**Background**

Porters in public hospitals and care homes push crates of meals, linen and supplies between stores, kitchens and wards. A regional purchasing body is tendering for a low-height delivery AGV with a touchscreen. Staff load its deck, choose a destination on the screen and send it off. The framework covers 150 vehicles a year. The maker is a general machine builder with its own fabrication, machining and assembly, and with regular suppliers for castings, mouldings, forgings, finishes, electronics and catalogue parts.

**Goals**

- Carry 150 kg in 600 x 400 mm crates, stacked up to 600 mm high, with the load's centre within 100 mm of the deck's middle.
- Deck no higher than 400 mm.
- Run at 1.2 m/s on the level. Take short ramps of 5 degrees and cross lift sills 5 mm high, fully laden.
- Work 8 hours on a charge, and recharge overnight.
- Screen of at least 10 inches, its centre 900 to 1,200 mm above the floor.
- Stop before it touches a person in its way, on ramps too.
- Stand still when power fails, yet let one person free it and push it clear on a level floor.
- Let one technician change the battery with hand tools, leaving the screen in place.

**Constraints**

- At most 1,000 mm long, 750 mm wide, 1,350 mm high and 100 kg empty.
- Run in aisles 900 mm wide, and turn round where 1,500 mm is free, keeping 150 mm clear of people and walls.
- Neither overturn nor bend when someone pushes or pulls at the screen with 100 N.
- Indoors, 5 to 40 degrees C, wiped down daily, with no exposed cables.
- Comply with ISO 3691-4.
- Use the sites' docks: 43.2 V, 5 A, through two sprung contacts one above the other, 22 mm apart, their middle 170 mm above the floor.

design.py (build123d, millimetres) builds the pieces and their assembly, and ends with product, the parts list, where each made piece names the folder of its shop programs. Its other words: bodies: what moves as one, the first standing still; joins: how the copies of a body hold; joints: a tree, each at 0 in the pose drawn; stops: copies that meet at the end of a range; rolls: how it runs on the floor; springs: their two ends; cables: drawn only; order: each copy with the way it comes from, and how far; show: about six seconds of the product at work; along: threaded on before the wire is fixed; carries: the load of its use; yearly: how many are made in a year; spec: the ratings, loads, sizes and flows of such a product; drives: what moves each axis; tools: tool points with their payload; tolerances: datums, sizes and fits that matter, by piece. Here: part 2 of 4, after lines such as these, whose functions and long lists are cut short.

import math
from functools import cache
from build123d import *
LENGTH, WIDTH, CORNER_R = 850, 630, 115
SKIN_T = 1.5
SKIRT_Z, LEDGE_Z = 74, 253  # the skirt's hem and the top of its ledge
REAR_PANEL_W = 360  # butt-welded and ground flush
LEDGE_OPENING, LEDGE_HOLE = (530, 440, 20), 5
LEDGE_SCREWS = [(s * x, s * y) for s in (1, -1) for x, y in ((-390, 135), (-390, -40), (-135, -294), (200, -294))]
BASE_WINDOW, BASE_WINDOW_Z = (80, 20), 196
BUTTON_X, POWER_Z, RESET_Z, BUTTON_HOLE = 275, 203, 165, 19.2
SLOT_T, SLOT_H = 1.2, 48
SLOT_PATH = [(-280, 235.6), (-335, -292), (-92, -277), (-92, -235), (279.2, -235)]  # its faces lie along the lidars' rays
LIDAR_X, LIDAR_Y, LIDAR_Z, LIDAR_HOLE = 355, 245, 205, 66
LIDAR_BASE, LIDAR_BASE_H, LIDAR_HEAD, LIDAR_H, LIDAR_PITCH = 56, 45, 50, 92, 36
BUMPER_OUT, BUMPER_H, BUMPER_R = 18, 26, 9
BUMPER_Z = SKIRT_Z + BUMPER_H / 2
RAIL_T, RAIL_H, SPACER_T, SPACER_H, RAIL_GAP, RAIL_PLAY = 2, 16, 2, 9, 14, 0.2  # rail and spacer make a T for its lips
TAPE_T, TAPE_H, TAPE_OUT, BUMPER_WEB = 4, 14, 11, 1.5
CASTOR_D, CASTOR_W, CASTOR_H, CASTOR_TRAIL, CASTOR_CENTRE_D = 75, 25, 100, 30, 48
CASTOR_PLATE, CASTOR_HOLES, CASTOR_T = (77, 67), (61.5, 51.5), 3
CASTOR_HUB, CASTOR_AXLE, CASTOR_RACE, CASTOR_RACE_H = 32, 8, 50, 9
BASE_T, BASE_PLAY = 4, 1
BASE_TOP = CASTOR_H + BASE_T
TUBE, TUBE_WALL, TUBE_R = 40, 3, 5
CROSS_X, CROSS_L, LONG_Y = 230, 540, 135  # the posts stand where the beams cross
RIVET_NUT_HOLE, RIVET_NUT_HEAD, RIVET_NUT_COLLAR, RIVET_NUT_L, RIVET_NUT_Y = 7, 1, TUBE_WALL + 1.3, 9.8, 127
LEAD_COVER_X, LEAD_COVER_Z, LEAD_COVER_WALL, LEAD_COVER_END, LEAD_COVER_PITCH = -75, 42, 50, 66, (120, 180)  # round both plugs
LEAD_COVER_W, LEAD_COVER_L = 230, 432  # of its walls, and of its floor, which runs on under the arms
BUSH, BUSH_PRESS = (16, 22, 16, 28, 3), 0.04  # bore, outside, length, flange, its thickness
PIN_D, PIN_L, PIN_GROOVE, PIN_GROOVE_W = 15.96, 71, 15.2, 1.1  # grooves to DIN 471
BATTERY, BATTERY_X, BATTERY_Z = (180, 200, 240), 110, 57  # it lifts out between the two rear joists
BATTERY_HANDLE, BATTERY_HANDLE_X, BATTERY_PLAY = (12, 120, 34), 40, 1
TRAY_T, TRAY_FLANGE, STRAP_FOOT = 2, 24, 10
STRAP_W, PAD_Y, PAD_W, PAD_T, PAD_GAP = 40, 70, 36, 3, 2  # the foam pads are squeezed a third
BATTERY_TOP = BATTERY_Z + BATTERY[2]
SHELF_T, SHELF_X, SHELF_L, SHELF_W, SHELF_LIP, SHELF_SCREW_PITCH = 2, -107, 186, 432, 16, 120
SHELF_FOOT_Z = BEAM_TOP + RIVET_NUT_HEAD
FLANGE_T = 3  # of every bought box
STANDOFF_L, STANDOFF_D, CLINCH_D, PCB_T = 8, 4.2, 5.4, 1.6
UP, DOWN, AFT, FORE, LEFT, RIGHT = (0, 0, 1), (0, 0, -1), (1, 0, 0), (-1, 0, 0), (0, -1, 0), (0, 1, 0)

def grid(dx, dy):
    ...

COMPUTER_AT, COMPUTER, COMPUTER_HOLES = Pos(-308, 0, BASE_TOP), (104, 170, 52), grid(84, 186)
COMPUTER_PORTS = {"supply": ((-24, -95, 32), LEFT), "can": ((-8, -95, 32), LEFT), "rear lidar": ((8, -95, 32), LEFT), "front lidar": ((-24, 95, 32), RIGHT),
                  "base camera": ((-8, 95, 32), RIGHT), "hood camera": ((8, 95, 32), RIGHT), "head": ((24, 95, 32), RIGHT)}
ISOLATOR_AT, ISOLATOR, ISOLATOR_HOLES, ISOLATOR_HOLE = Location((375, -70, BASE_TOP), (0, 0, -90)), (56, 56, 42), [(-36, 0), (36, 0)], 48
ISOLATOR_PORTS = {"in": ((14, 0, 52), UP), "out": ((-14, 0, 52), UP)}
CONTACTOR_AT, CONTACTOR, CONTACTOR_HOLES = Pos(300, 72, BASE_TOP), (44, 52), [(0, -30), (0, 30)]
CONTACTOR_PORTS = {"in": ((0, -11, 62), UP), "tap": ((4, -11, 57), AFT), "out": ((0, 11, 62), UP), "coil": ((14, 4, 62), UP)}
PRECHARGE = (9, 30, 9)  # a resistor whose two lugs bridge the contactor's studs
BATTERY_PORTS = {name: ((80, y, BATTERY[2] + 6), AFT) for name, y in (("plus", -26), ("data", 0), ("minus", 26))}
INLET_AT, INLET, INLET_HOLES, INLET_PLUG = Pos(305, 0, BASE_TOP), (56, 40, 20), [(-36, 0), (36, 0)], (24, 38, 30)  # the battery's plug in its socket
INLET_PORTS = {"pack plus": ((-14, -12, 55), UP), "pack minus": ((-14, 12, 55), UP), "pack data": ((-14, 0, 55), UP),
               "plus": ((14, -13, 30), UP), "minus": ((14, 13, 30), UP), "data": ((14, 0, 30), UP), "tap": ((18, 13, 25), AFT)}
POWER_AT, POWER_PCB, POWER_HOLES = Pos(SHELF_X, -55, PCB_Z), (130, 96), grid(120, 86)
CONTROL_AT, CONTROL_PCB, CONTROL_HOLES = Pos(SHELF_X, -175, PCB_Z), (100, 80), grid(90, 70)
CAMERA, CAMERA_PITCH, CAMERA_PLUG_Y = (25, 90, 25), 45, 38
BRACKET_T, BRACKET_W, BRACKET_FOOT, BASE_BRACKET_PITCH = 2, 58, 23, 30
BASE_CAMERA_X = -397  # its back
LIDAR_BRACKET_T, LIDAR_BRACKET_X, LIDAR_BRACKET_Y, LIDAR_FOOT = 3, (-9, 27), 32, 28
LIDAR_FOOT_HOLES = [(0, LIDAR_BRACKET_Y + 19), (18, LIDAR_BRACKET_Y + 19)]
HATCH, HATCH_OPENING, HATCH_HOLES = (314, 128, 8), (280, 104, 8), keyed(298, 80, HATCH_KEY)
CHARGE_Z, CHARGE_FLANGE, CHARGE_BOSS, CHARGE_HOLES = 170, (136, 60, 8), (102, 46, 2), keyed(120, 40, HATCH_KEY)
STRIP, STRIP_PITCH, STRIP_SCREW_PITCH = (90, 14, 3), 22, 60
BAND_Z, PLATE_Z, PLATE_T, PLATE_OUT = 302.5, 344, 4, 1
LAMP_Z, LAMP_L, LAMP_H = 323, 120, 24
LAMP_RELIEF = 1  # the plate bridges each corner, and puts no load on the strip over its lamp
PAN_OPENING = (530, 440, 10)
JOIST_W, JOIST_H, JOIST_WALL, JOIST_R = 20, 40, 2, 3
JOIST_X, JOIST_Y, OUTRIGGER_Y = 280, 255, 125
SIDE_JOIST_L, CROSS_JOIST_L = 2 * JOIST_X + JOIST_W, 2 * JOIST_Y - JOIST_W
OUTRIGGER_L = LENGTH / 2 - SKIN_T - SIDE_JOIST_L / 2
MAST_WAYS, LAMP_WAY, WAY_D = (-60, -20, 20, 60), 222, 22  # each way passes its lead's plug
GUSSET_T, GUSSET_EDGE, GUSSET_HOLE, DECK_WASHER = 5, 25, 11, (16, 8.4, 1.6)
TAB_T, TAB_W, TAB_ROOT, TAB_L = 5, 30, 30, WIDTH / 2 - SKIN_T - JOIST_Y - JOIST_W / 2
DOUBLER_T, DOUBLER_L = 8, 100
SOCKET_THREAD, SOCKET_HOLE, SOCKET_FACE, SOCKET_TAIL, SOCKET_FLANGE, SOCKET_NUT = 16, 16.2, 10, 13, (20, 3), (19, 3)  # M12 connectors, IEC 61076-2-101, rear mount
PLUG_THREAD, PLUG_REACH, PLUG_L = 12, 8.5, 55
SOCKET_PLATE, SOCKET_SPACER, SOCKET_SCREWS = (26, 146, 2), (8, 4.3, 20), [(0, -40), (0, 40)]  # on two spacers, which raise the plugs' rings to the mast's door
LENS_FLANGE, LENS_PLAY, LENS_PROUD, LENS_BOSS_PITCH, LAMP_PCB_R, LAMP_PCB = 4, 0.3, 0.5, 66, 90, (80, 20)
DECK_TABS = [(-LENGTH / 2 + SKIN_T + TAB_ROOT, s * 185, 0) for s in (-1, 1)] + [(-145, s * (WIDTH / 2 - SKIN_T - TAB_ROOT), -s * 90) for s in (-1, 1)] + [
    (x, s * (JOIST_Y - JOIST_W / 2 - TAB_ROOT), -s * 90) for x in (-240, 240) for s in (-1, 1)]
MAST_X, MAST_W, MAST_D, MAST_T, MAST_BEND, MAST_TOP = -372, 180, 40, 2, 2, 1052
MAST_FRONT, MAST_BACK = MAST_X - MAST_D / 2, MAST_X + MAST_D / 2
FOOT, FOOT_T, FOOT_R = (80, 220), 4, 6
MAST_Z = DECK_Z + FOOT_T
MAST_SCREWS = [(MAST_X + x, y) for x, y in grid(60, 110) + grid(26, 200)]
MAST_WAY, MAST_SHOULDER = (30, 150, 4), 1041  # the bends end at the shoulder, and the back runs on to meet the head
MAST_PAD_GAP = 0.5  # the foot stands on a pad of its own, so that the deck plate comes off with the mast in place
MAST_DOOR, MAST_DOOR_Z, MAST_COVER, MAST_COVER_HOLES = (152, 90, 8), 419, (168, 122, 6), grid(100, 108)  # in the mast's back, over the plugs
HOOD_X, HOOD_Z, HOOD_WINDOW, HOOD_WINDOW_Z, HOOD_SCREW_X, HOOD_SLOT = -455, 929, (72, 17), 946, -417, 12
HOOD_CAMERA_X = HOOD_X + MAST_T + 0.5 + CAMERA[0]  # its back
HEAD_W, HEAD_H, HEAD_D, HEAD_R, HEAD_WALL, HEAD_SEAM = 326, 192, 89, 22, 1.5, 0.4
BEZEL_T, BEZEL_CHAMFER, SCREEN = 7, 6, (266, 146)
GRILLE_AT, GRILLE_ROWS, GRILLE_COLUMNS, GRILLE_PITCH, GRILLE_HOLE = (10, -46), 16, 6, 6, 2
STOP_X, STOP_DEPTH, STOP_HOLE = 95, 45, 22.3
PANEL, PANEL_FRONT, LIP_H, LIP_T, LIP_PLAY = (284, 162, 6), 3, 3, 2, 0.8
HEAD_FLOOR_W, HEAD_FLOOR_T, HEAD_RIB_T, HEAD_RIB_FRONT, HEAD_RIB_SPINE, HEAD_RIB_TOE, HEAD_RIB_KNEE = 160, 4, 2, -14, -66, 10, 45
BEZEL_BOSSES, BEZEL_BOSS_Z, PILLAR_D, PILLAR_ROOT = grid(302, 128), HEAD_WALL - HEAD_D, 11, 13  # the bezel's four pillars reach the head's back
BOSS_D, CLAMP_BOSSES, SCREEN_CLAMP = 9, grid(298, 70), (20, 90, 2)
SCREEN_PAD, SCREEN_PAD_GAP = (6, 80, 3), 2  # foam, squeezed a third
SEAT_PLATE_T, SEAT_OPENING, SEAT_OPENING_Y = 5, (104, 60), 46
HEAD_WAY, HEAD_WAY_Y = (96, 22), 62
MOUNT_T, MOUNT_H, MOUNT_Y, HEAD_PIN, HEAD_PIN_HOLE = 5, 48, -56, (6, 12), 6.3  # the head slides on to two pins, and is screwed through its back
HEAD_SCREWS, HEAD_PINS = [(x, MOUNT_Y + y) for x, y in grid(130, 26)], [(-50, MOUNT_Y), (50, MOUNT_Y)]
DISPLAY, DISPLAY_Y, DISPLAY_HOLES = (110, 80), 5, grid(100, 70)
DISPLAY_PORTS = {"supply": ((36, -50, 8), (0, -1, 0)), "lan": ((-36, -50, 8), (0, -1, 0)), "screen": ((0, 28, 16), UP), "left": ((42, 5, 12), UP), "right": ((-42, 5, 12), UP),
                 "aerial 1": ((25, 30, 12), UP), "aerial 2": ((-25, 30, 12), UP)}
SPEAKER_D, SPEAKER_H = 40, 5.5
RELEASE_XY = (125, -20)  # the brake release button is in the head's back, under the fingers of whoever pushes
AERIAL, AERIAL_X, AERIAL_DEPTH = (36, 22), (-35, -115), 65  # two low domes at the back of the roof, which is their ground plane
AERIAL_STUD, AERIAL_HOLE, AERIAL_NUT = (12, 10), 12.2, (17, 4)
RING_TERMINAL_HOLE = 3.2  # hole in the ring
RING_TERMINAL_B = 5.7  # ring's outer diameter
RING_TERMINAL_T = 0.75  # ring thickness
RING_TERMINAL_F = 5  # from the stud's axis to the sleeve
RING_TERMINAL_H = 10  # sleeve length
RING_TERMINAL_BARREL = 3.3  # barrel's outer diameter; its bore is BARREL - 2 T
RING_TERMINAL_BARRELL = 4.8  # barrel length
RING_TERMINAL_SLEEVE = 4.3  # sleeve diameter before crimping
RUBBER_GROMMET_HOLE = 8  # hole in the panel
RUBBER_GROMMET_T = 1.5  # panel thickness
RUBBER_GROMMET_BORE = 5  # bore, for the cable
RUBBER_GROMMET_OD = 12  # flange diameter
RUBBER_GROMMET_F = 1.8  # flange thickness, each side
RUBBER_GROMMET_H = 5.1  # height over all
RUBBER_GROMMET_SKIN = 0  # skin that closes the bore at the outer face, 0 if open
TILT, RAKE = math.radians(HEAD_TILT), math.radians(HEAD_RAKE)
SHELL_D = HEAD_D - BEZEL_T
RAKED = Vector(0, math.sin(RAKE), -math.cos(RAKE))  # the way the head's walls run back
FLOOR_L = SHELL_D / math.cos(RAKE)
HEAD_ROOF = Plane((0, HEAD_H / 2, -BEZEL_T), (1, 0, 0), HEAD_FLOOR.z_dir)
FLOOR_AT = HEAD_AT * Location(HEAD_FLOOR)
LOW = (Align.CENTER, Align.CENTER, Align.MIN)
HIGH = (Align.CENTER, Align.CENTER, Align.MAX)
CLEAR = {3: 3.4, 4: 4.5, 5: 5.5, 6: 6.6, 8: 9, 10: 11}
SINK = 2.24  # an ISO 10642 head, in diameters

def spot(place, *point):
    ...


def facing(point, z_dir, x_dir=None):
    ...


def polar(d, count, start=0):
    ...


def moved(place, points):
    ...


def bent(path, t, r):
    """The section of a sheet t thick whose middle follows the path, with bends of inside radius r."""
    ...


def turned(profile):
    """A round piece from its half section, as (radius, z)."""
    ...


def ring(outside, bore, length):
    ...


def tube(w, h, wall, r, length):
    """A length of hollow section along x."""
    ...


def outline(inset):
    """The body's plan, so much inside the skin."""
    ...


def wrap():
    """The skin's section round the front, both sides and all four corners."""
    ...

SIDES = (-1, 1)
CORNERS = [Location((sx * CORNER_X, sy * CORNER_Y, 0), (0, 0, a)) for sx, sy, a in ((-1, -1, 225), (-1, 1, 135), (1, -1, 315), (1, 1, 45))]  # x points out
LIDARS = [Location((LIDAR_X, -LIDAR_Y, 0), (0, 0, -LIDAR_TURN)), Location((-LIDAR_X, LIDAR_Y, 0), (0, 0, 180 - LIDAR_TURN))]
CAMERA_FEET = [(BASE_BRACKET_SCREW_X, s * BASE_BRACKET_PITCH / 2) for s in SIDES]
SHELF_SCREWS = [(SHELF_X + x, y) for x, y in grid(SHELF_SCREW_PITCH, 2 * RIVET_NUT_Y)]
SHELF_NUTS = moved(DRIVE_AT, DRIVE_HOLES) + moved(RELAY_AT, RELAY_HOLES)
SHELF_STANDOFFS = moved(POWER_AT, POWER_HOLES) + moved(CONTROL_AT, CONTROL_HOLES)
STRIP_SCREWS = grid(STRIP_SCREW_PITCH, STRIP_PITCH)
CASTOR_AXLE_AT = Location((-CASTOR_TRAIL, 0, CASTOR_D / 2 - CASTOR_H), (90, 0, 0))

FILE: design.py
def make_castor_fork():
    top, axle = -CASTOR_T - CASTOR_RACE_H, CASTOR_D / 2 - CASTOR_H
    with BuildPart() as fork:
        with BuildSketch(Plane.YZ):  # a crown and two legs
            with Locations((0, top - CASTOR_H)):
                RectangleRounded(CASTOR_HUB + 2 * CASTOR_T, 2 * CASTOR_H, 2.5 * CASTOR_T)
                RectangleRounded(CASTOR_HUB, 2 * CASTOR_H - 2 * CASTOR_T, 1.5 * CASTOR_T, mode=Mode.SUBTRACT)
        extrude(amount=2 * CASTOR_D, both=True)
        with BuildSketch(Plane.XZ):
            eye, low = 1.3 * CASTOR_AXLE, top - CASTOR_RACE_H
            Polygon((-CASTOR_TRAIL - eye, axle), (-CASTOR_TRAIL + 0.7 * eye, axle - 0.7 * eye), (CASTOR_RACE / 2, low), (CASTOR_RACE / 2, top), (-CASTOR_RACE / 2, top), align=None)
            with Locations((-CASTOR_TRAIL, axle)):
                Circle(eye + 0.1)
        extrude(amount=CASTOR_D, both=True, mode=Mode.INTERSECT)
        with Locations((0, 0, top)):  # lower ball race
            Cone(CASTOR_RACE / 2, 0.46 * CASTOR_RACE, 0.5 * CASTOR_RACE_H, align=LOW)
            Cylinder(CASTOR_AXLE / 2 + 1.1, 3 * CASTOR_RACE_H, mode=Mode.SUBTRACT)
        with Locations(CASTOR_AXLE_AT):
            Cylinder(CASTOR_AXLE / 2, CASTOR_HUB + 2 * CASTOR_T + 1.6 * CASTOR_AXLE)
        for s in SIDES:  # bolt head and nut
            with BuildSketch(Plane((-CASTOR_TRAIL, s * (CASTOR_HUB / 2 + CASTOR_T), axle), (1, 0, 0), (0, s, 0))):
                RegularPolygon(0.8 * CASTOR_AXLE, 6, major_radius=False)
            extrude(amount=0.65 * CASTOR_AXLE)
    return fork.part


def make_castor_centre():
    rim, boss, bore = CASTOR_CENTRE_D / 2, CASTOR_AXLE + 1, CASTOR_AXLE / 2 + 0.1
    half = [(rim, CASTOR_W / 2), (rim - 3, CASTOR_W / 2), (rim - 5, CASTOR_W / 4), (boss, CASTOR_W / 4), (boss, CASTOR_HUB / 2 - 0.2), (bore, CASTOR_HUB / 2 - 0.2)]
    return turned([(x, -z) for x, z in half[::-1]] + half)


def make_castor_tread():
    with BuildPart() as tread:
        Cylinder(CASTOR_D / 2, CASTOR_W)
        fillet(tread.edges().filter_by(GeomType.CIRCLE), 5)
        Hole(CASTOR_CENTRE_D / 2)
    return tread.part


# ---- Skirt and bumper
def make_skirt():
    with BuildPart() as skirt:
        with BuildSketch(Plane.XY.offset(SKIRT_Z)):
            add(wrap())
        extrude(amount=LEDGE_Z - SKIN_T - SKIRT_Z)
        with BuildSketch(Plane.YZ.offset(-LENGTH / 2)):
            with Locations((0, BASE_WINDOW_Z)):
                RectangleRounded(*BASE_WINDOW, 1.5)
        extrude(amount=SKIN_T, mode=Mode.SUBTRACT)
        with BuildSketch(Plane.XZ.offset(WIDTH / 2)):
            with Locations((BUTTON_X, POWER_Z), (BUTTON_X, RESET_Z)):
                Circle(BUTTON_HOLE / 2)
        extrude(amount=-SKIN_T, mode=Mode.SUBTRACT)
    return skirt.part


def make_rear_panel():
    """About the middle of the hatch"""
    with BuildPart() as panel:
        with BuildSketch():
            with Locations((0, SKIRT_Z - CHARGE_Z)):
                Rectangle(REAR_PANEL_W, LEDGE_Z - SKIN_T - SKIRT_Z, align=(Align.CENTER, Align.MIN))
            RectangleRounded(*HATCH_OPENING, mode=Mode.SUBTRACT)
        extrude(amount=SKIN_T)
        with Locations(*HATCH_HOLES):
            Hole(CLINCH_D / 2)
        with Locations((0, BUMPER_Z - CHARGE_Z)):
            Hole(RUBBER_GROMMET_HOLE / 2)
    return panel.part


def make_service_hatch():
    with BuildPart() as hatch:
        with BuildSketch():
            RectangleRounded(*HATCH)
            RectangleRounded(CHARGE_BOSS[0] + 1, CHARGE_BOSS[1] + 1, 4.5, mode=Mode.SUBTRACT)
        extrude(amount=SKIN_T)
        with Locations(*CHARGE_HOLES, *HATCH_HOLES):
            Hole(CLEAR[4] / 2)
    return hatch.part


def make_ledge():
    with BuildPart() as ledge:
        with BuildSketch():
            add(outline(0))
            RectangleRounded(*LEDGE_OPENING, mode=Mode.SUBTRACT)
        extrude(amount=SKIN_T)
        with Locations(*LIDARS):
            Hole(LIDAR_HOLE / 2)
        with Locations(*LEDGE_SCREWS):
            Hole(LEDGE_HOLE / 2)
    return ledge.part


def make_slot_wall():
    with BuildPart() as wall:
        with BuildSketch():
            add(bent(SLOT_PATH, SLOT_T, SLOT_T))
        extrude(amount=SLOT_H)
    return wall.part


def rail_strip(off, t, high):
    """Half way round the skirt, so far off it."""
    x, y = LENGTH / 2 + off + t / 2, WIDTH / 2 + off + t / 2
    with BuildPart() as strip:
        with BuildSketch():
            add(bent([(-x, -RAIL_GAP / 2), (-x, -y), (x, -y), (x, -RAIL_GAP / 2)], t, CORNER_R + off))
        extrude(amount=high / 2, both=True)
    return strip.part


def make_rail_spacer():
    return rail_strip(0, SPACER_T, SPACER_H)


def make_bumper_rail():
    return rail_strip(SPACER_T, RAIL_T, RAIL_H)


def girdle(inner, outer, high):
    """A flat ring round the skirt, from so far off it to so far."""
    with BuildPart() as piece:
        with BuildSketch():
            add(outline(-outer))
            add(outline(-inner), mode=Mode.SUBTRACT)
        extrude(amount=high / 2, both=True)
    return piece.part


def make_tape_switch():
    """One strip, whose ends meet at the rear, and drawn as a closed ring"""
    return girdle(TAPE_OUT, TAPE_OUT + TAPE_T, TAPE_H)


def make_bumper():
    """Its lips hook behind the rail. Its sealed ends meet at the rear, but it is drawn as a closed ring"""
    with BuildPart() as bumper:
        add(girdle(0, BUMPER_OUT, BUMPER_H))
        flats = bumper.faces().filter_by(Plane.XY)
        fillet([edge for face in flats for edge in face.outer_wire().edges()], BUMPER_R)
        add(girdle(-1, SPACER_T, SPACER_H + 2 * RAIL_PLAY), mode=Mode.SUBTRACT)  # between the lips
        add(girdle(SPACER_T, TAPE_OUT - BUMPER_WEB, RAIL_H + 2 * RAIL_PLAY), mode=Mode.SUBTRACT)  # round the rail, and the hollow before it
        add(make_tape_switch(), mode=Mode.SUBTRACT)
        with Locations(facing((LENGTH / 2, 0, 0), AFT)):  # for the lead
            Cylinder(2, TAPE_OUT, align=LOW, mode=Mode.SUBTRACT)
    return bumper.part


def make_charging_block():
    with BuildPart() as block:
        Box(*CHARGE_FLANGE, align=HIGH)
        with BuildSketch():
            RectangleRounded(*CHARGE_BOSS[:2], 4)
        extrude(amount=CHARGE_BOSS[2])
        with Locations(*CHARGE_HOLES):
            Hole(4 / 2)
        with Locations(*STRIP_SCREWS):
            Hole(CLEAR[3] / 2)
    return block.part


def make_charging_strip():
    with BuildPart() as strip:
        with BuildSketch():
            SlotOverall(*STRIP[:2])
        extrude(amount=STRIP[2])
        with Locations(*[(s * STRIP_SCREW_PITCH / 2, 0, STRIP[2]) for s in SIDES]):
            CounterSinkHole(CLEAR[3] / 2, 3 * SINK / 2, counter_sink_angle=90)
    return strip.part


# ---- Trays and brackets
def hat(wall, end, top, foot):
    """The section of the battery's tray or strap, or of the lead cover."""
    return bent([(-end, foot), (-wall, foot), (-wall, top), (wall, top), (wall, foot), (end, foot)], TRAY_T, TRAY_T)


def make_battery_tray():
    """Welded under the base plate's well."""
    wall = (BATTERY[0] + TRAY_T) / 2 + BATTERY_PLAY
    with BuildPart() as tray:
        with BuildSketch(Plane.XZ):
            add(hat(wall, wall + TRAY_FLANGE, BATTERY_Z - CASTOR_H - TRAY_T / 2, -TRAY_T / 2))
        extrude(amount=BATTERY[1] / 2 - 2, both=True)
    return tray.part


def make_lead_cover():
    """Hangs under the base plate, round the wheels' plugs and leads."""
    with BuildPart() as cover:
        with BuildSketch(Plane.XZ):
            add(hat(LEAD_COVER_WALL, LEAD_COVER_END, LEAD_COVER_Z - CASTOR_H + TRAY_T / 2, -TRAY_T / 2))
        extrude(amount=LEAD_COVER_W / 2, both=True)
        with Locations((0, 0, LEAD_COVER_Z - CASTOR_H)):  # the floor, clear of the walls' bends
            Box(2 * (LEAD_COVER_WALL - 2 * TRAY_T), LEAD_COVER_L, TRAY_T, align=LOW)
        with Locations(*grid(*LEAD_COVER_PITCH)):
            Hole(CLEAR[4] / 2)
    return cover.part


def make_battery_strap():
    """Across the battery, from one long beam to the other."""
    with BuildPart() as strap:
        with BuildSketch(Plane.XZ):
            add(hat((BATTERY[1] + TRAY_T) / 2 + BATTERY_PLAY, RIVET_NUT_Y + STRAP_FOOT, BATTERY_TOP + PAD_GAP - SHELF_FOOT_Z + TRAY_T / 2, TRAY_T / 2))
        extrude(amount=STRAP_W / 2, both=True)
        with Locations(*[(s * RIVET_NUT_Y, 0) for s in SIDES]):
            Hole(CLEAR[5] / 2)
    return strap.part


def foam_pad(length, width, t):
    with BuildPart() as pad:
        with BuildSketch():
            RectangleRounded(length, width, 2)
        extrude(amount=t)
    return pad.part


def make_battery_pad():
    return foam_pad(PAD_W, PAD_W, PAD_T)


def make_electronics_tray():
    """Lies across the long beams, before the battery."""
    front, rear = (SHELF_X + s * (SHELF_L - SHELF_T) / 2 for s in SIDES)
    with BuildPart() as tray:
        with BuildSketch(Plane.XZ):
            add(bent([(front, SHELF_LIP), (front, SHELF_T / 2), (rear, SHELF_T / 2), (rear, SHELF_LIP)], SHELF_T, SHELF_T))
        extrude(amount=SHELF_W / 2, both=True)
        for points, d in ((SHELF_SCREWS, CLEAR[5]), (SHELF_NUTS, CLINCH_D), (SHELF_STANDOFFS, STANDOFF_D)):
            with Locations(*points):
                Hole(d / 2)
    return tray.part


def make_lidar_bracket():
    """Under the lidar's axis; y points inboard."""
    t = LIDAR_BRACKET_T
    top = LIDAR_Z - BASE_TOP - t / 2
    with BuildPart() as bracket:
        with BuildSketch(Plane.YZ.offset(LIDAR_BRACKET_X[0])):
            add(bent([(-LIDAR_BASE / 2, top), (LIDAR_BRACKET_Y, top), (LIDAR_BRACKET_Y, t / 2), (LIDAR_BRACKET_Y + LIDAR_FOOT, t / 2)], t, t))
        extrude(amount=LIDAR_BRACKET_X[1] - LIDAR_BRACKET_X[0])
        with Locations(*LIDAR_FOOT_HOLES, *[(0, s * LIDAR_PITCH / 2 - 4) for s in SIDES]):
            Hole(CLEAR[4] / 2)
    return bracket.part


def camera_bracket(height, screws, d):
    """An angle behind a camera whose middle is so high above the foot."""
    t = BRACKET_T
    with BuildPart() as bracket:
        with BuildSketch(Plane.XZ):
            add(bent([(BRACKET_FOOT, t / 2), (t / 2, t / 2), (t / 2, height + 10)], t, t))
        extrude(amount=BRACKET_W / 2, both=True)
        with Locations(*screws):
            Hole(d / 2)
        with Locations(*[facing((0, s * CAMERA_PITCH / 2, height), FORE) for s in SIDES]):
            Hole(CLEAR[3] / 2)
    return bracket.part


def make_base_camera_bracket():
    return camera_bracket(BASE_WINDOW_Z - BASE_TOP, [(x - BASE_CAMERA_X, y) for x, y in CAMERA_FEET], CLEAR[4])


HOOD_SCREWS = [(HOOD_SCREW_X, s * CAMERA_PITCH / 2) for s in SIDES]


def make_hood_camera_bracket():
    return camera_bracket(HOOD_WINDOW_Z - HOOD_Z - MAST_T, [(x - HOOD_CAMERA_X, y) for x, y in HOOD_SCREWS], CLINCH_D)


def circuit_board(size, holes):
    with BuildPart() as board:
        with BuildSketch():
            RectangleRounded(*size, 3)
        extrude(amount=PCB_T)
        with Locations(*holes):
            Hole(3.2 / 2)
    return board.part


LAMP_HOLES = [(s * LENS_BOSS_PITCH / 2, 0) for s in SIDES]


def make_power_board():
    return circuit_board(POWER_PCB, POWER_HOLES)


def make_controller_board():
    return circuit_board(CONTROL_PCB, CONTROL_HOLES)


def make_lamp_board():
    return circuit_board(LAMP_PCB, LAMP_HOLES)


# ---- Deck
LAMP_ANGLE = math.degrees((LAMP_L - LAMP_H) / 2 / CORNER_R)  # from a lamp's middle to the centre of its round end


def make_deck_band():
    with BuildPart() as window:
        with BuildSketch(Plane.XZ.rotated((0, 0, -LAMP_ANGLE))):
            with Locations((CORNER_R, 0)):
                Rectangle(8 * SKIN_T, LAMP_H)
        revolve(axis=Axis.Z, revolution_arc=2 * LAMP_ANGLE)
        with Locations(*[Rot(0, 0, s * LAMP_ANGLE) * Location((CORNER_R, 0, 0), (0, 90, 0)) for s in SIDES]):
            Cylinder(LAMP_H / 2, 8 * SKIN_T)
    with BuildPart() as band:
        with BuildSketch(Plane.XY.offset(BAND_Z)):
            add(wrap())
        extrude(amount=PLATE_Z - BAND_Z)
        with Locations(*[at * Pos(0, 0, LAMP_Z) for at in CORNERS]):
            add(window.part, mode=Mode.SUBTRACT)
        with Locations(*[(x, y, PLATE_Z) for x, y in grid(LENGTH, WIDTH)]):
            Box(2 * CORNER_R + 4, 2 * CORNER_R + 4, LAMP_RELIEF, align=HIGH, mode=Mode.SUBTRACT)
    return band.part


def make_rear_band():
    with BuildPart() as band:
        Box(REAR_PANEL_W, PLATE_Z - BAND_Z, SKIN_T, align=LOW)
    return band.part


def make_deck_pan():
    with BuildPart() as pan:
        with BuildSketch():
            add(outline(SKIN_T))
            RectangleRounded(*PAN_OPENING, mode=Mode.SUBTRACT)
        extrude(amount=SKIN_T)
    return pan.part


def make_side_joist():
    return tube(JOIST_W, JOIST_H, JOIST_WALL, JOIST_R, SIDE_JOIST_L)


JOIST_WAYS = (-LAMP_WAY, *MAST_WAYS, LAMP_WAY)


def make_cross_joist():
    with BuildPart() as joist:
        add(tube(JOIST_W, JOIST_H, JOIST_WALL, JOIST_R, CROSS_JOIST_L))
        with Locations(*[facing((x, 0, 0), RIGHT) for x in JOIST_WAYS]):
            Hole(WAY_D / 2)
    return joist.part


def make_outrigger():
    return tube(JOIST_W, JOIST_H, JOIST_WALL, JOIST_R, OUTRIGGER_L)


def make_deck_gusset():
    """About its bolt; it fills the corner between two joists."""
    x, y = JOIST_X - JOIST_W / 2 - CROSS_X, JOIST_Y - JOIST_W / 2 - LONG_Y
    with BuildPart() as gusset:
        with BuildSketch() as plan:
            Polygon((-GUSSET_EDGE, -GUSSET_EDGE), (x, -GUSSET_EDGE), (x, y), (-GUSSET_EDGE, y), align=None)
            chamfer(plan.vertices().group_by(Axis.X)[-1].sort_by(Axis.Y)[-1], 6)
        extrude(amount=GUSSET_T / 2, both=True)
        Hole(GUSSET_HOLE / 2)
    return gusset.part


def make_deck_tab():
    with BuildPart() as tab:
        with Locations((-TAB_ROOT, 0)):
            Box(TAB_L, TAB_W, TAB_T, align=(Align.MIN, Align.CENTER, Align.MIN))
        Hole(5 / 2)
    return tab.part


def make_mast_doubler():
    """Under the mast's middle; the plugs of the sockets' leads pass through its four holes."""
    with BuildPart() as doubler:
        with BuildSketch():
            with Locations((SKIN_T - LENGTH / 2 - MAST_X, 0)):
                Rectangle(DOUBLER_L, 2 * OUTRIGGER_Y - JOIST_W, align=(Align.MIN, Align.CENTER))
        extrude(amount=DOUBLER_T)
        with Locations(*[(0, y) for y in MAST_WAYS]):
            Hole(WAY_D / 2)
        with Locations(*SOCKET_SCREWS):
            Hole(4 / 2)
        with Locations(*[(x - MAST_X, y) for x, y in MAST_SCREWS]):
            Hole(5 / 2)
    return doubler.part


def make_socket_plate():
    """Stands over the doubler, inside the mast"""
    with BuildPart() as plate:
        with BuildSketch():
            RectangleRounded(*SOCKET_PLATE[:2], 3)
        extrude(amount=SOCKET_PLATE[2])
        with Locations(*[(0, y) for y in MAST_WAYS]):
            Hole(SOCKET_HOLE / 2)
        with Locations(*SOCKET_SCREWS):
            Hole(CLEAR[4] / 2)
    return plate.part


def under_mast(gap):
    """The foot's plan, so much larger, and run out past the deck's front edge."""
    with BuildSketch() as plan:
        with Locations((MAST_X + FOOT[0] / 2 + gap, 0)):
            RectangleRounded(2 * FOOT[0], FOOT[1] + 2 * gap, FOOT_R + gap, align=(Align.MAX, Align.CENTER))
    return plan.sketch


def make_deck_plate():
    """The lid over battery and electrics."""
    with BuildPart() as plate:
        with BuildSketch():
            add(outline(-PLATE_OUT))
            add(under_mast(MAST_PAD_GAP), mode=Mode.SUBTRACT)
        extrude(amount=PLATE_T)
        with Locations(*[(x, y, PLATE_T) for x, y, _ in DECK_TABS]):
            CounterSinkHole(CLEAR[5] / 2, 5 * SINK / 2, counter_sink_angle=90)
    return plate.part


def make_mast_pad():
    """Fills the deck plate's notch, under the mast's foot"""
    with BuildPart() as pad:
        with BuildSketch():
            add(under_mast(0))
            add(outline(-PLATE_OUT), mode=Mode.INTERSECT)
            with Locations((MAST_X, 0)):
                RectangleRounded(*MAST_WAY, mode=Mode.SUBTRACT)
        extrude(amount=PLATE_T)
        with Locations(*MAST_SCREWS):
            Hole(CLEAR[5] / 2)
    return pad.part


def make_lamp_lens():
    """About the corner's centre; x points out."""
    inside = CORNER_R - SKIN_T
    chord = 2 * (inside * math.sin(math.radians(LAMP_ANGLE)) + LAMP_H / 2 * math.cos(math.radians(LAMP_ANGLE)) - 2 * LENS_PLAY)
    with BuildPart() as shell:
        with BuildSketch(Plane.YZ.offset(inside)):  # flange, bonded inside the band
            RectangleRounded(chord + 2 * LENS_FLANGE, LAMP_H + 2 * LENS_FLANGE, 8)
        extrude(amount=-LAMP_H, taper=1)
        Cylinder(inside, 2 * LAMP_H, mode=Mode.INTERSECT)
    with BuildPart() as lens:
        with BuildSketch(Plane.YZ):
            SlotOverall(chord, LAMP_H - 2 * LENS_PLAY)
        extrude(amount=2 * CORNER_R)
        Cylinder(CORNER_R + LENS_PROUD, 2 * LAMP_H, mode=Mode.INTERSECT)
        add(shell.part)
        Cylinder(inside - 2, 2 * LAMP_H, mode=Mode.SUBTRACT)
        with Locations(*[facing((LAMP_PCB_R + PCB_T, y, 0), AFT) for y, _ in LAMP_HOLES]):  # bosses for the board
            Cone(2.7, 3, 16.2, align=LOW)
            Cone(1.25, 1.1, 14, align=LOW, mode=Mode.SUBTRACT)
        on_face = lambda r, y, z: [e for e in lens.edges() if abs(math.hypot((e @ 0.5).X, (e @ 0.5).Y) - r) < 0.01 and abs((e @ 0.5).Y) < y and abs((e @ 0.5).Z) < z]
        fillet(on_face(inside - 2, LENS_BOSS_PITCH / 2 + 4, 4), 0.8)  # roots of the bosses
        fillet(on_face(inside, LAMP_L / 2 - 1, LAMP_H / 2), 0.25)  # step to the flange
    return lens.part


# ---- Mast
def on_floor(back, up=0):
    p = spot(FLOOR_AT, 0, back, up)
    return p.X, p.Z


def behind_head(z, off=0):
    """The point at that height of a plane so far behind the head's back."""
    x0, z0 = on_floor(FLOOR_L)
    return x0 + (z - z0) * math.tan(TILT) + off / math.cos(TILT), z


def under_head(x, off=0):
    """The point over x of a plane so far under the head's floor."""
    x0, z0 = on_floor(0, -off)
    return x, z0 - (x - x0) * math.tan(TILT - RAKE)


MAST_DOOR_AT = facing((MAST_BACK, 0, MAST_DOOR_Z), AFT, RIGHT)


def make_mast_channel():
    """The mast's back and both sides, which run on as the cheeks of the hood."""
    y, back, knee = (MAST_W - MAST_T) / 2, MAST_BACK - MAST_T / 2, on_floor(FLOOR_L + HEAD_SEAM)[0]
    with BuildPart() as channel:
        with BuildSketch(Plane.XY.offset(MAST_Z)):
            add(bent([(HOOD_X, -y), (back, -y), (back, y), (HOOD_X, y)], MAST_T, MAST_BEND))
        extrude(amount=MAST_TOP - MAST_Z)
        with BuildSketch(Plane.XZ):
            Polygon((MAST_FRONT, MAST_Z), (MAST_BACK, MAST_Z), (MAST_BACK, MAST_SHOULDER), behind_head(MAST_SHOULDER, HEAD_SEAM), under_head(knee), under_head(HOOD_X),
                    (HOOD_X, HOOD_Z), (MAST_FRONT, HOOD_Z), align=None)
        extrude(amount=MAST_W, both=True, mode=Mode.INTERSECT)
        with Locations((back, 0, MAST_SHOULDER)):
            Box(MAST_T, MAST_W - 2 * (MAST_T + MAST_BEND + 1), MAST_TOP - MAST_SHOULDER, align=LOW)
        with BuildSketch(MAST_DOOR_AT):
            RectangleRounded(*MAST_DOOR)
            with Locations(*MAST_COVER_HOLES):
                Circle(CLINCH_D / 2)
        extrude(amount=-MAST_T, mode=Mode.SUBTRACT)
    return channel.part


def make_mast_cover():
    with BuildPart() as cover:
        with BuildSketch():
            RectangleRounded(*MAST_COVER)
        extrude(amount=SKIN_T)
        with Locations(*MAST_COVER_HOLES):
            Hole(CLEAR[4] / 2)
    return cover.part


def make_mast_front():
    half = MAST_T / 2
    with BuildPart() as front:
        with BuildSketch(Plane.XZ):
            add(bent([(MAST_FRONT + half, MAST_Z), (MAST_FRONT + half, HOOD_Z + half), (HOOD_X + half, HOOD_Z + half), (HOOD_X + half, under_head(HOOD_X + MAST_T)[1])], MAST_T, MAST_BEND))
        extrude(amount=MAST_W / 2 - MAST_T, both=True)
        with BuildSketch(Plane.YZ.offset(HOOD_X)):
            with Locations((0, HOOD_WINDOW_Z)):
                RectangleRounded(*HOOD_WINDOW, 1.5)
        extrude(amount=MAST_T, mode=Mode.SUBTRACT)
        with BuildSketch(Plane.XY.offset(HOOD_Z)):
            with Locations(*HOOD_SCREWS):
                SlotOverall(HOOD_SLOT, CLEAR[4], rotation=90)
        extrude(amount=MAST_T, mode=Mode.SUBTRACT)
    return front.part


def make_mast_foot():
    with BuildPart() as foot:
        with BuildSketch():
            RectangleRounded(*FOOT, FOOT_R)
            RectangleRounded(*MAST_WAY, mode=Mode.SUBTRACT)
        extrude(amount=FOOT_T)
        with Locations(*[(x - MAST_X, y, FOOT_T) for x, y in MAST_SCREWS]):
            CounterSinkHole(CLEAR[5] / 2, 5 * SINK / 2, counter_sink_angle=90)
    return foot.part


def make_head_seat():
    """Spans the hood's cheeks; the camera goes in through its opening; on the floor's plane"""
    toe = (HOOD_X + MAST_T + 1 - on_floor(0)[0]) / math.cos(TILT - RAKE)
    with BuildPart() as seat:
        with BuildSketch():
            with Locations((0, toe)):
                Rectangle(MAST_W - 2 * MAST_T, FLOOR_L - toe, align=(Align.CENTER, Align.MIN))
            with Locations((0, SEAT_OPENING_Y)):
                RectangleRounded(*SEAT_OPENING, 4, mode=Mode.SUBTRACT)
        extrude(amount=-SEAT_PLATE_T)
    return seat.part


def make_head_mount():
    """Spans the cheeks behind the head, with its welds dressed flush; drawn in the head's x and y"""
    with BuildPart() as mount:
        with Locations((0, MOUNT_Y)):
            Box(MAST_W - 2 * MAST_T, MOUNT_H, MOUNT_T, align=LOW)
        for points, d in ((HEAD_SCREWS, 5), (HEAD_PINS, HEAD_PIN[0])):
            with Locations(*points):
                Hole(d / 2)
    return mount.part


# ---- Head
STOP_ON_HEAD = Location(HEAD_ROOF) * Pos(STOP_X, STOP_DEPTH - BEZEL_T, 0)
AERIALS_ON_HEAD = [Location(HEAD_ROOF) * Pos(x, AERIAL_DEPTH - BEZEL_T, 0) for x in AERIAL_X]
DISPLAY_ON_HEAD = Pos(0, DISPLAY_Y, STANDOFF_L - HEAD_D)
GRILLE = [(GRILLE_AT[0] + (row - (GRILLE_ROWS - 0.5) / 2 + column % 2 / 2) * GRILLE_PITCH, GRILLE_AT[1] + (column - (GRILLE_COLUMNS - 1) / 2) * GRILLE_PITCH)
          for row in range(GRILLE_ROWS) for column in range(GRILLE_COLUMNS)]


def floor_inside(z, t=HEAD_FLOOR_T):
    """The y of the head's floor, t thick, at that depth."""
    return t / math.cos(RAKE) - HEAD_H / 2 - (z + BEZEL_T) * math.tan(RAKE)


def roof_inside(z):
    return HEAD_H / 2 - HEAD_WALL / math.cos(RAKE) - (z + BEZEL_T) * math.tan(RAKE)

def make_head_shell():
    """The roof, both sides and the ends of the floor, in one strip."""
    x, y, end = (HEAD_W - HEAD_WALL) / 2, (HEAD_H * math.cos(RAKE) - HEAD_WALL) / 2, HEAD_FLOOR_W / 2
    with BuildPart() as shell:
        with BuildSketch(Plane((0, 0, -BEZEL_T), AFT, -RAKED)):
            add(bent([(-end, -y), (-x, -y), (-x, y), (x, y), (x, -y), (end, -y)], HEAD_WALL, HEAD_R - HEAD_WALL))
        extrude(amount=2 * HEAD_D, both=True)
        with Locations((0, 0, -HEAD_D)):
            Box(2 * HEAD_W, 2 * HEAD_H, SHELL_D - HEAD_SEAM, align=LOW, mode=Mode.INTERSECT)
        with Locations(STOP_ON_HEAD):
            Cylinder(STOP_HOLE / 2, 3 * HEAD_WALL, mode=Mode.SUBTRACT)
        with Locations(*AERIALS_ON_HEAD):
            Cylinder(AERIAL_HOLE / 2, 3 * HEAD_WALL, mode=Mode.SUBTRACT)
        with BuildSketch(Plane.YZ):  # a field of sound holes in each side
            with Locations(*GRILLE):
                Circle(GRILLE_HOLE / 2)
        extrude(amount=HEAD_W, both=True, mode=Mode.SUBTRACT)
    return shell.part


def make_head_back():
    """Let into the shell"""
    low, high = floor_inside(-HEAD_D, HEAD_WALL), roof_inside(HEAD_WALL - HEAD_D)
    with BuildPart() as back:
        with BuildSketch():
            with Locations((0, (low + high) / 2)):
                RectangleRounded(HEAD_W - 2 * HEAD_WALL, high - low, HEAD_R - HEAD_WALL + 0.5)
        extrude(amount=HEAD_WALL)
        for points, d in ((BEZEL_BOSSES, CLEAR[4]), (HEAD_SCREWS, CLEAR[5]), (HEAD_PINS, HEAD_PIN_HOLE), ([RELEASE_XY], BUTTON_HOLE), (moved(DISPLAY_ON_HEAD, DISPLAY_HOLES), STANDOFF_D)):
            with Locations(*points):
                Hole(d / 2)
    return back.part


def make_head_floor():
    """Butt-welded between the shell's ends; on the floor's plane"""
    front, back = HEAD_FLOOR_T * math.tan(RAKE) + HEAD_SEAM, (SHELL_D - HEAD_WALL) / math.cos(RAKE)
    with BuildPart() as floor:
        with BuildSketch():
            with Locations((0, front)):
                Rectangle(HEAD_FLOOR_W, back - front, align=(Align.CENTER, Align.MIN))
            with Locations((0, HEAD_WAY_Y)):
                SlotOverall(*HEAD_WAY, mode=Mode.SUBTRACT)
        extrude(amount=HEAD_FLOOR_T)
    return floor.part


def make_head_rib():
    """Ties floor, back and roof together, and props the roof beside the stop button; drawn as the head's y and z"""
    front, spine, back = HEAD_RIB_FRONT, HEAD_RIB_SPINE, HEAD_WALL - HEAD_D
    with BuildPart() as rib:
        with BuildSketch() as side:
            Polygon((floor_inside(front), front), (floor_inside(back), back), (roof_inside(back), back), (roof_inside(front), front), (roof_inside(front) - HEAD_RIB_TOE, front),
                    (roof_inside(spine) - HEAD_RIB_KNEE, spine), (floor_inside(spine) + HEAD_RIB_KNEE, spine), (floor_inside(front) + HEAD_RIB_TOE, front), align=None)
            chamfer(side.vertices().group_by(Axis.Y)[0], 4)
        extrude(amount=HEAD_RIB_T / 2, both=True)
    return rib.part


PANEL_BACK = -PANEL_FRONT - PANEL[2]
CLAMP_BOSS_Z = PANEL_BACK - SCREEN_PAD_GAP


def make_head_bezel():
    with BuildPart() as bezel:
        with BuildSketch():
            RectangleRounded(HEAD_W, HEAD_H, HEAD_R)
        extrude(amount=-BEZEL_T)
        chamfer(bezel.faces().sort_by(Axis.Z)[-1].edges(), BEZEL_CHAMFER)
        low, high = floor_inside(-BEZEL_T - LIP_H), roof_inside(-BEZEL_T)
        with BuildSketch(Plane.XY.offset(-BEZEL_T)):  # a lip backs the seam
            with Locations((0, (low + high) / 2)):
                for inset, mode in ((LIP_PLAY, Mode.ADD), (LIP_PLAY + LIP_T, Mode.SUBTRACT)):
                    RectangleRounded(HEAD_W - 2 * (HEAD_WALL + inset), high - low - 2 * inset, HEAD_R - HEAD_WALL - inset, mode=mode)
        extrude(amount=-LIP_H)
        with Locations(*[(x, y, BEZEL_BOSS_Z) for x, y in BEZEL_BOSSES]):  # pillars for the inserts
            Cone(PILLAR_D / 2, PILLAR_ROOT / 2, -BEZEL_BOSS_Z - BEZEL_T, align=LOW)
            Cylinder(5 / 2, 9, align=LOW, mode=Mode.SUBTRACT)
        with Locations(*[(x, y, CLAMP_BOSS_Z) for x, y in CLAMP_BOSSES]):  # bosses for the screen's clamps
            Cylinder(BOSS_D / 2, -CLAMP_BOSS_Z - BEZEL_T, align=LOW)
            Cylinder(4 / 2, 6, align=LOW, mode=Mode.SUBTRACT)
        with Locations((0, 0, -PANEL_FRONT)):
            Box(PANEL[0] + 1, PANEL[1] + 1, PANEL[2], align=HIGH, mode=Mode.SUBTRACT)
        Box(*SCREEN, 2 * BEZEL_T, mode=Mode.SUBTRACT)
    return bezel.part


def make_screen_clamp():
    with BuildPart() as clamp:
        with BuildSketch():
            with Locations((-4, 0)):
                RectangleRounded(*SCREEN_CLAMP[:2], 3)
        extrude(amount=SCREEN_CLAMP[2])
        with Locations(*[(0, y) for _, y in CLAMP_BOSSES[:2]]):
            Hole(CLEAR[3] / 2)
    return clamp.part


def make_screen_pad():
    return foam_pad(*SCREEN_PAD)


# ---- Bought units; each socket is drawn with its keyed plug seated
def plugs(ports):
    for point, direction in ports.values():
        with Locations(facing(point, direction)):
            Box(8, 8, 10.5, align=HIGH)
            with Locations((0, 0, -6)):
                Box(11, 11, 4.5, align=HIGH)


def studs(ports):
    for point, direction in ports.values():
        if direction == UP:
            with Locations(point):
                Cylinder(4, 10.5, align=HIGH)


def flanged_box(size, holes, fittings, ports):
    """A case on a mounting flange"""
    with BuildPart() as unit:
        with BuildSketch():
            RectangleRounded(*size[:2], 3)
        extrude(amount=size[2])
        with BuildSketch():
            RectangleRounded(max(size[0], 2 * holes[-1][0] + 13), max(size[1], 2 * holes[-1][1] + 13), 3)
        extrude(amount=FLANGE_T)
        with Locations(*holes):
            Hole(CLEAR[4] / 2)
        fittings(ports)
    return unit.part


def make_computer():
    with BuildPart() as computer:
        add(flanged_box(COMPUTER, COMPUTER_HOLES, plugs, COMPUTER_PORTS))
        with Locations((0, 0, COMPUTER[2])):  # cooling fins
            with GridLocations(9, 0, 11, 1):
                Box(5, COMPUTER[1], 8, align=HIGH, mode=Mode.SUBTRACT)
    return computer.part


def make_contactor():
    with BuildPart() as contactor:
        Cylinder(CONTACTOR[0] / 2, CONTACTOR[1], align=LOW)
        with BuildSketch():
            SlotCenterToCenter(2 * CONTACTOR_HOLES[1][1], 16, rotation=90)
        extrude(amount=FLANGE_T)
        with Locations(*CONTACTOR_HOLES):
            Hole(CLEAR[4] / 2)
        studs(CONTACTOR_PORTS)
    return contactor.part


def make_precharge_resistor():
    """On the contactor's top"""
    with BuildPart() as resistor:
        with Locations((-8, 0)):
            Box(*PRECHARGE, align=(Align.MAX, Align.CENTER, Align.MIN))
        with Locations(*[CONTACTOR_PORTS[stud][0][:2] for stud in ("in", "out")]):  # lugs
            Box(12, 6, 1, align=(Align.MAX, Align.CENTER, Align.MIN))
            Cylinder(6, 1, align=LOW)
            Hole(8.2 / 2)
    return resistor.part


def make_battery_plug():
    with BuildPart() as inlet:
        add(flanged_box(INLET, INLET_HOLES, studs, {}))
        with BuildSketch(Plane.XY.offset(INLET[2])):
            with Locations(INLET_PORTS["pack data"][0][:2]):
                RectangleRounded(*INLET_PLUG[:2], 4)
        extrude(amount=INLET_PLUG[2])
        studs(INLET_PORTS)
    return inlet.part


def make_isolator():
    with BuildPart() as isolator:
        add(flanged_box(ISOLATOR, ISOLATOR_HOLES, studs, ISOLATOR_PORTS))
        Cylinder(ISOLATOR_HOLE / 2 - 1, BASE_T + 2, align=HIGH)
        Cylinder(5.1, 20, mode=Mode.SUBTRACT)
        with Locations((0, 0, 8)):  # room for the contact rotor
            Cylinder(12.2, 4.4, mode=Mode.SUBTRACT)
    return isolator.part


def make_isolator_knob():
    with BuildPart() as knob:
        with Locations((0, 0, -BASE_T - 2.2)):
            Cylinder(20, 4, align=HIGH)
            Box(40, 10, 16, align=HIGH)
            Cylinder(5, 16, align=LOW)
        with Locations((0, 0, 8)):  # contact rotor
            Cylinder(12, 4)
    return knob.part


def make_battery():
    with BuildPart() as battery:
        Box(*BATTERY, align=LOW)
        fillet(battery.edges(), 4)
        for point, _ in BATTERY_PORTS.values():
            with Locations((*point[:2], BATTERY[2])):
                Box(20, 22, 12, align=(Align.MAX, Align.CENTER, Align.MIN))
        thick, long, high = BATTERY_HANDLE
        for s in SIDES:  # a handle on each side of the strap
            with BuildSketch(Plane((s * BATTERY_HANDLE_X, 0, BATTERY[2]), RIGHT, AFT)):
                add(bent([(-long / 2, 0), (-long / 2, high), (long / 2, high), (long / 2, 0)], thick / 2, thick / 2))
            extrude(amount=thick / 2, both=True)
    return battery.part


LIDAR_PORTS = {name: ((-LIDAR_BASE / 2 - 10, y, 20), FORE) for name, y in (("data", 14), ("select", 0), ("fields", -14))}
LIDAR_HOLES = [(0, s * LIDAR_PITCH / 2 - 4) for s in SIDES]


def make_lidar():
    with BuildPart() as lidar:
        with BuildSketch():
            RectangleRounded(LIDAR_BASE, LIDAR_BASE, 8)
        extrude(amount=LIDAR_BASE_H)
        Cylinder(LIDAR_HEAD / 2, LIDAR_H, align=LOW)
        fillet(lidar.edges().sort_by(Axis.Z)[-1], 3)
        with Locations(*LIDAR_HOLES):
            Cylinder(4 / 2, 8, align=LOW, mode=Mode.SUBTRACT)
        plugs(LIDAR_PORTS)
    return lidar.part


CAMERA_PORT = ((10, CAMERA_PLUG_Y, 0), AFT)


def make_camera():
    """About the middle of its back; it looks along -x."""
    with BuildPart() as camera:
        with BuildSketch(Plane.YZ):
            RectangleRounded(*CAMERA[1:], 5)
        extrude(amount=-CAMERA[0])
        with Locations(*[facing((-CAMERA[0], y, 0), FORE) for y in (-25, -9, 9, 25)]):  # lenses and projector
            Cylinder(4.5, 1, align=HIGH, mode=Mode.SUBTRACT)
        with Locations(*[facing((0, s * CAMERA_PITCH / 2, 0), AFT) for s in SIDES]):
            Cylinder(3 / 2, 6, align=HIGH, mode=Mode.SUBTRACT)
        plugs({"lead": CAMERA_PORT})
    return camera.part


SCREEN_PORT = ((0, -20, PANEL_BACK - 10), DOWN)


def make_touchscreen():
    with BuildPart() as screen:
        with Locations((0, 0, -PANEL_FRONT)):
            Box(*PANEL, align=HIGH)
            Box(SCREEN[0] - 0.8, SCREEN[1] - 0.8, PANEL_FRONT - 0.5, align=LOW)
        plugs({"lead": SCREEN_PORT})
    return screen.part


def make_display_computer():
    with BuildPart() as computer:
        add(circuit_board(DISPLAY, DISPLAY_HOLES))
        Box(44, 36, 14, align=LOW)
        with Locations((0, 0, 14)):  # heat sink
            with GridLocations(6, 0, 7, 1):
                Box(3, 36, 8, align=HIGH, mode=Mode.SUBTRACT)
        for (x, y, z), direction in DISPLAY_PORTS.values():
            with Locations((x, y, PCB_T)):
                if direction == UP:
                    Box(8, 8, z - PCB_T, align=LOW)
                else:
                    Box(14, 26, 12, align=(Align.CENTER, Align.MIN, Align.MIN))
    return computer.part


def make_speaker():
    """Its rim on z = 0, its magnet behind"""
    r = SPEAKER_D / 2
    return turned([(0, -SPEAKER_H), (r / 2, -SPEAKER_H), (r / 2, -4), (r - 3, -4), (r, -1.5), (r, 0), (r - 2, 0), (r - 2, -1), (r / 2, -2.5), (0, -2)])


def make_aerial():
    """A dome on a hollow stud"""
    with BuildPart() as aerial:
        Cone(AERIAL[0] / 2, AERIAL[0] / 2 - 2, AERIAL[1], align=LOW)
        fillet(aerial.edges().group_by(Axis.Z)[-1], 8)
        Cylinder(AERIAL_STUD[0] / 2, AERIAL_STUD[1], align=HIGH)
    return aerial.part


STOP_D, STOP_COLLAR, STOP_COLLAR_H, STOP_HEAD, STOP_HEAD_H, STOP_TOP, STOP_TRAVEL, STOP_BARREL_L, STOP_DEEP = 22, 29.5, 11, 40, 19, 39, 5, 13, 47


def make_stop_body():
    with BuildPart() as body:
        Cylinder(STOP_COLLAR / 2, STOP_COLLAR_H, align=LOW)
        fillet(body.edges().group_by(Axis.Z)[-1], 1.2)
        Cylinder(STOP_D / 2, STOP_BARREL_L, align=HIGH)
        with Locations((0, 0, STOP_COLLAR_H)):
            Cylinder(0.41 * STOP_D + 0.15, 2 * STOP_TRAVEL + 1.6, mode=Mode.SUBTRACT)
    return body.part


def make_stop_head():
    with BuildPart() as head:
        with Locations((0, 0, STOP_TOP)):
            Cylinder(STOP_HEAD / 2, STOP_HEAD_H, align=HIGH)
        fillet(head.edges().group_by(Axis.Z)[-1], 6)
        fillet(head.edges().group_by(Axis.Z)[0], 1.5)
        with Locations((0, 0, STOP_COLLAR_H - 0.8)):
            Cylinder(0.41 * STOP_D, STOP_TOP - STOP_COLLAR_H - 2, align=LOW)
    return head.part


def make_stop_nut():
    with BuildPart() as nut:
        add(ring(29, STOP_D, 6))
        with PolarLocations(29 / 2, 12):
            Cylinder(1.4, 6, align=LOW, mode=Mode.SUBTRACT)
    return nut.part


def make_stop_contacts():
    with BuildPart() as contacts:
        with Locations((0, 0, -STOP_BARREL_L)):
            Box(STOP_COLLAR, STOP_COLLAR, 6, align=HIGH)
            fillet(contacts.edges().filter_by(Axis.Z), 2)
            with GridLocations(10, 0, 2, 1):
                Box(9.7, 38, STOP_DEEP - STOP_BARREL_L, align=HIGH)
    return contacts.part


BUTTON_D, BUTTON_HEAD, BUTTON_FACE, BUTTON_TRAVEL, BUTTON_THREAD, BUTTON_DEEP, BUTTON_TAB = 19, 22, 14.5, 2.5, 16, 30, 7


def make_button_body():
    with BuildPart() as body:
        Cylinder(BUTTON_HEAD / 2, 2, align=LOW)
        chamfer(body.edges().sort_by(Axis.Z)[-1], 0.8)
        Cylinder(BUTTON_D / 2, BUTTON_THREAD, align=HIGH)
        Cylinder(BUTTON_D / 2 - 1, BUTTON_DEEP, align=HIGH)
        with Locations(*[(x, y, -BUTTON_DEEP) for x, y in [(0, 0), *polar(9.5, 4)]]):
            Box(0.5, 2.8, BUTTON_TAB, align=HIGH)
        with Locations((0, 0, -0.5 - BUTTON_TRAVEL)):
            Cylinder(BUTTON_FACE / 2 + 0.1, 9, align=LOW, mode=Mode.SUBTRACT)
    return body.part


def make_button_face():
    with BuildPart() as face:
        with Locations((0, 0, -0.5)):
            Cylinder(BUTTON_FACE / 2, 2.8, align=LOW)
        fillet(face.edges().sort_by(Axis.Z)[-1], 0.25)
    return face.part


# ---- Standard parts
def hexagon(flats, height, bore):
    with BuildPart() as nut:
        with BuildSketch():
            RegularPolygon(flats / 2, 6, major_radius=False)
            Circle(bore / 2, mode=Mode.SUBTRACT)
        extrude(amount=height)
    return nut.part


def lock_nut(d, flats, thread_h, height):
    with BuildPart() as nut:
        add(hexagon(flats, thread_h, d))
        add(ring(0.94 * flats, d, height))
    return nut.part


@cache
def screw(standard, d, length):
    """The face that bears on the work at z = 0; for a countersunk screw, its top."""
    r, tip = d / 2, [(0, -length), (d / 2 - 0.1 * d, -length), (d / 2, 0.1 * d - length)]
    if standard == "ISO4762":
        head, top, key = {3: 5.5, 4: 7, 5: 8.5, 6: 10, 8: 13}[d] / 2, d, {3: 2.5, 4: 3, 5: 4, 6: 5, 8: 6}[d]
        profile = [(r, 0), (head, 0), (head, 0.9 * d), (head - 0.1 * d, d)]
    elif standard == "ISO7380":
        head, top, key = 0.95 * d, 0.55 * d, {3: 2, 4: 2.5, 5: 3}[d]
        profile = [(r, 0), (head, 0), (head, 0.08 * d), (0.86 * d, 0.22 * d), (0.66 * d, 0.42 * d), (0.39 * d, top)]
    else:
        top, key = 0, {3: 2, 4: 2.5, 5: 3}[d]
        profile = [(r, r - SINK * r), (SINK * r, 0)]
    with BuildPart() as piece:
        add(turned(tip + profile + [(0, top)]))
        with BuildSketch(Plane.XY.offset(top)):
            RegularPolygon(key / 2, 6, major_radius=False)
        extrude(amount=-0.4 * d, mode=Mode.SUBTRACT)
    return piece.part


def make_tapping_screw():
    with BuildPart() as piece:
        add(turned([(0, -9.5), (0.3, -9.5), (1.45, -7.2), (1.45, 0), (2.75, 0), (2.75, 1.4), (1.8, 2.4), (0, 2.4)]))
        with Locations(Pos(0, 0, 2.4), Location((0, 0, 2.4), (0, 0, 90))):
            Box(2.8, 0.6, 1.3, align=HIGH, mode=Mode.SUBTRACT)
    return piece.part


def make_head_pin():
    r, length = HEAD_PIN[0] / 2, HEAD_PIN[1]
    return turned([(0, 0), (r - 0.6, 0), (r, 0.6), (r, length - 0.6), (r - 0.6, length), (0, length)])


def make_bush():
    bore, seat, length, flange, t = BUSH
    outside = seat + BUSH_PRESS
    return turned([(bore / 2, t - length), (outside / 2 - 0.4, t - length), (outside / 2, t - length + 0.4), (outside / 2, 0), (flange / 2, 0), (flange / 2, t), (bore / 2, t)])


def make_circlip():
    inner, lug, back, gap = PIN_GROOVE / 2, 3.7, 2.2, 3.7
    with BuildPart() as clip:
        with BuildSketch():
            with Locations((0, 0.2 * back)):
                Circle(inner + 0.8 * back)
            with Locations((0, -0.6 * inner)):
                Rectangle(3 * gap, inner + lug, align=(Align.CENTER, Align.MAX))
            Circle(inner + lug, mode=Mode.INTERSECT)
            Circle(inner, mode=Mode.SUBTRACT)
            Rectangle(gap, inner + 2 * lug, align=(Align.CENTER, Align.MAX), mode=Mode.SUBTRACT)
            with Locations(*[(s * gap, -inner - 0.8) for s in SIDES]):
                Circle(1.7 / 2, mode=Mode.SUBTRACT)
        extrude(amount=1)
    return clip.part


def make_clinch_nut():
    return turned([(2, -0.9), (CLINCH_D / 2, -0.9), (CLINCH_D / 2, 0), (3.95, 0), (3.95, 2), (2, 2)])


def make_insert(d, length):
    return turned([(d / 2, -length), (d / 2 + 0.5, -length), (d / 2 + 0.5, 0), (d / 2, 0)])


def make_rivet_nut():
    """As set, with its collar folded behind the tube's wall."""
    r, collar = RIVET_NUT_HOLE / 2, 4.7
    return turned([(2.5, -RIVET_NUT_L), (r, -RIVET_NUT_L), (r, -RIVET_NUT_COLLAR), (collar, -RIVET_NUT_COLLAR), (collar, -TUBE_WALL), (r, -TUBE_WALL), (r, 0),
                   (5, 0), (5, RIVET_NUT_HEAD), (2.8, RIVET_NUT_HEAD), (2.8, -RIVET_NUT_COLLAR), (2.5, -RIVET_NUT_COLLAR)])


def make_ring_terminal_terminal():
    with BuildPart() as terminal:
        with BuildSketch():
            Circle(RING_TERMINAL_B / 2)
            with Locations((RING_TERMINAL_F / 2 - 0.1, 0)):
                Rectangle(RING_TERMINAL_F - 0.2, 0.85 * RING_TERMINAL_BARREL)  # the neck, which runs into the barrel
            Circle(RING_TERMINAL_HOLE / 2, mode=Mode.SUBTRACT)
        extrude(amount=RING_TERMINAL_T)
        with BuildSketch(Plane.YZ.offset(RING_TERMINAL_F - 0.8)):
            with Locations((0, RING_TERMINAL_BARREL / 2)):
                Circle(RING_TERMINAL_BARREL / 2)
                Circle(RING_TERMINAL_BARREL / 2 - RING_TERMINAL_T, mode=Mode.SUBTRACT)
        extrude(amount=RING_TERMINAL_BARRELL)
    return terminal.part


def make_ring_terminal_sleeve():
    with BuildPart() as sleeve:
        with BuildSketch(Plane.YZ.offset(RING_TERMINAL_F)):
            with Locations((0, RING_TERMINAL_BARREL / 2)):
                Circle(RING_TERMINAL_SLEEVE / 2)
                Circle(RING_TERMINAL_BARREL / 2 + 0.03, mode=Mode.SUBTRACT)
        extrude(amount=RING_TERMINAL_H)
        fillet(sleeve.edges().filter_by(GeomType.CIRCLE).group_by(Axis.X)[-1].sort_by(SortBy.RADIUS)[-1], 0.2)
    return sleeve.part


def make_rubber_grommet_grommet():
    with BuildPart() as grommet:
        with Locations((0, 0, RUBBER_GROMMET_F / 2), (0, 0, -RUBBER_GROMMET_T - RUBBER_GROMMET_F / 2)):
            Cylinder(RUBBER_GROMMET_OD / 2, RUBBER_GROMMET_F)
        fillet(grommet.edges(), 0.4 * RUBBER_GROMMET_F)
        with Locations((0, 0, -RUBBER_GROMMET_T / 2)):
            Cylinder(RUBBER_GROMMET_HOLE / 2, RUBBER_GROMMET_T)  # the groove that the panel sits in
        with Locations((0, 0, RUBBER_GROMMET_F - RUBBER_GROMMET_SKIN)):
            Cylinder(RUBBER_GROMMET_BORE / 2, RUBBER_GROMMET_H - RUBBER_GROMMET_SKIN, align=(Align.CENTER, Align.CENTER, Align.MAX), mode=Mode.SUBTRACT)
        rims = grommet.edges().filter_by(GeomType.CIRCLE).filter_by(lambda e: abs(e.radius - RUBBER_GROMMET_BORE / 2) < 0.01).sort_by(Axis.Z)
        fillet(rims[:1] if RUBBER_GROMMET_SKIN else rims, 0.2 * RUBBER_GROMMET_F)
    return grommet.part


def make_mast_socket():
    r, mate, (flange, t) = SOCKET_THREAD / 2, PLUG_THREAD / 2, SOCKET_FLANGE
    return turned([(0, -SOCKET_TAIL), (r, -SOCKET_TAIL), (r, -t), (flange / 2, -t), (flange / 2, 0), (r, 0), (r, SOCKET_FACE), (mate, SOCKET_FACE), (mate, 1), (0, 1)])


def make_mast_plug():
    r = PLUG_THREAD / 2
    return turned([(0, 0), (r - 0.4, 0), (r, 0.4), (r, PLUG_REACH), (10, PLUG_REACH), (10, 14), (9.5, 14), (9.5, PLUG_L - 10), (8.7, PLUG_L - 10), (8.7, PLUG_L), (0, PLUG_L)])
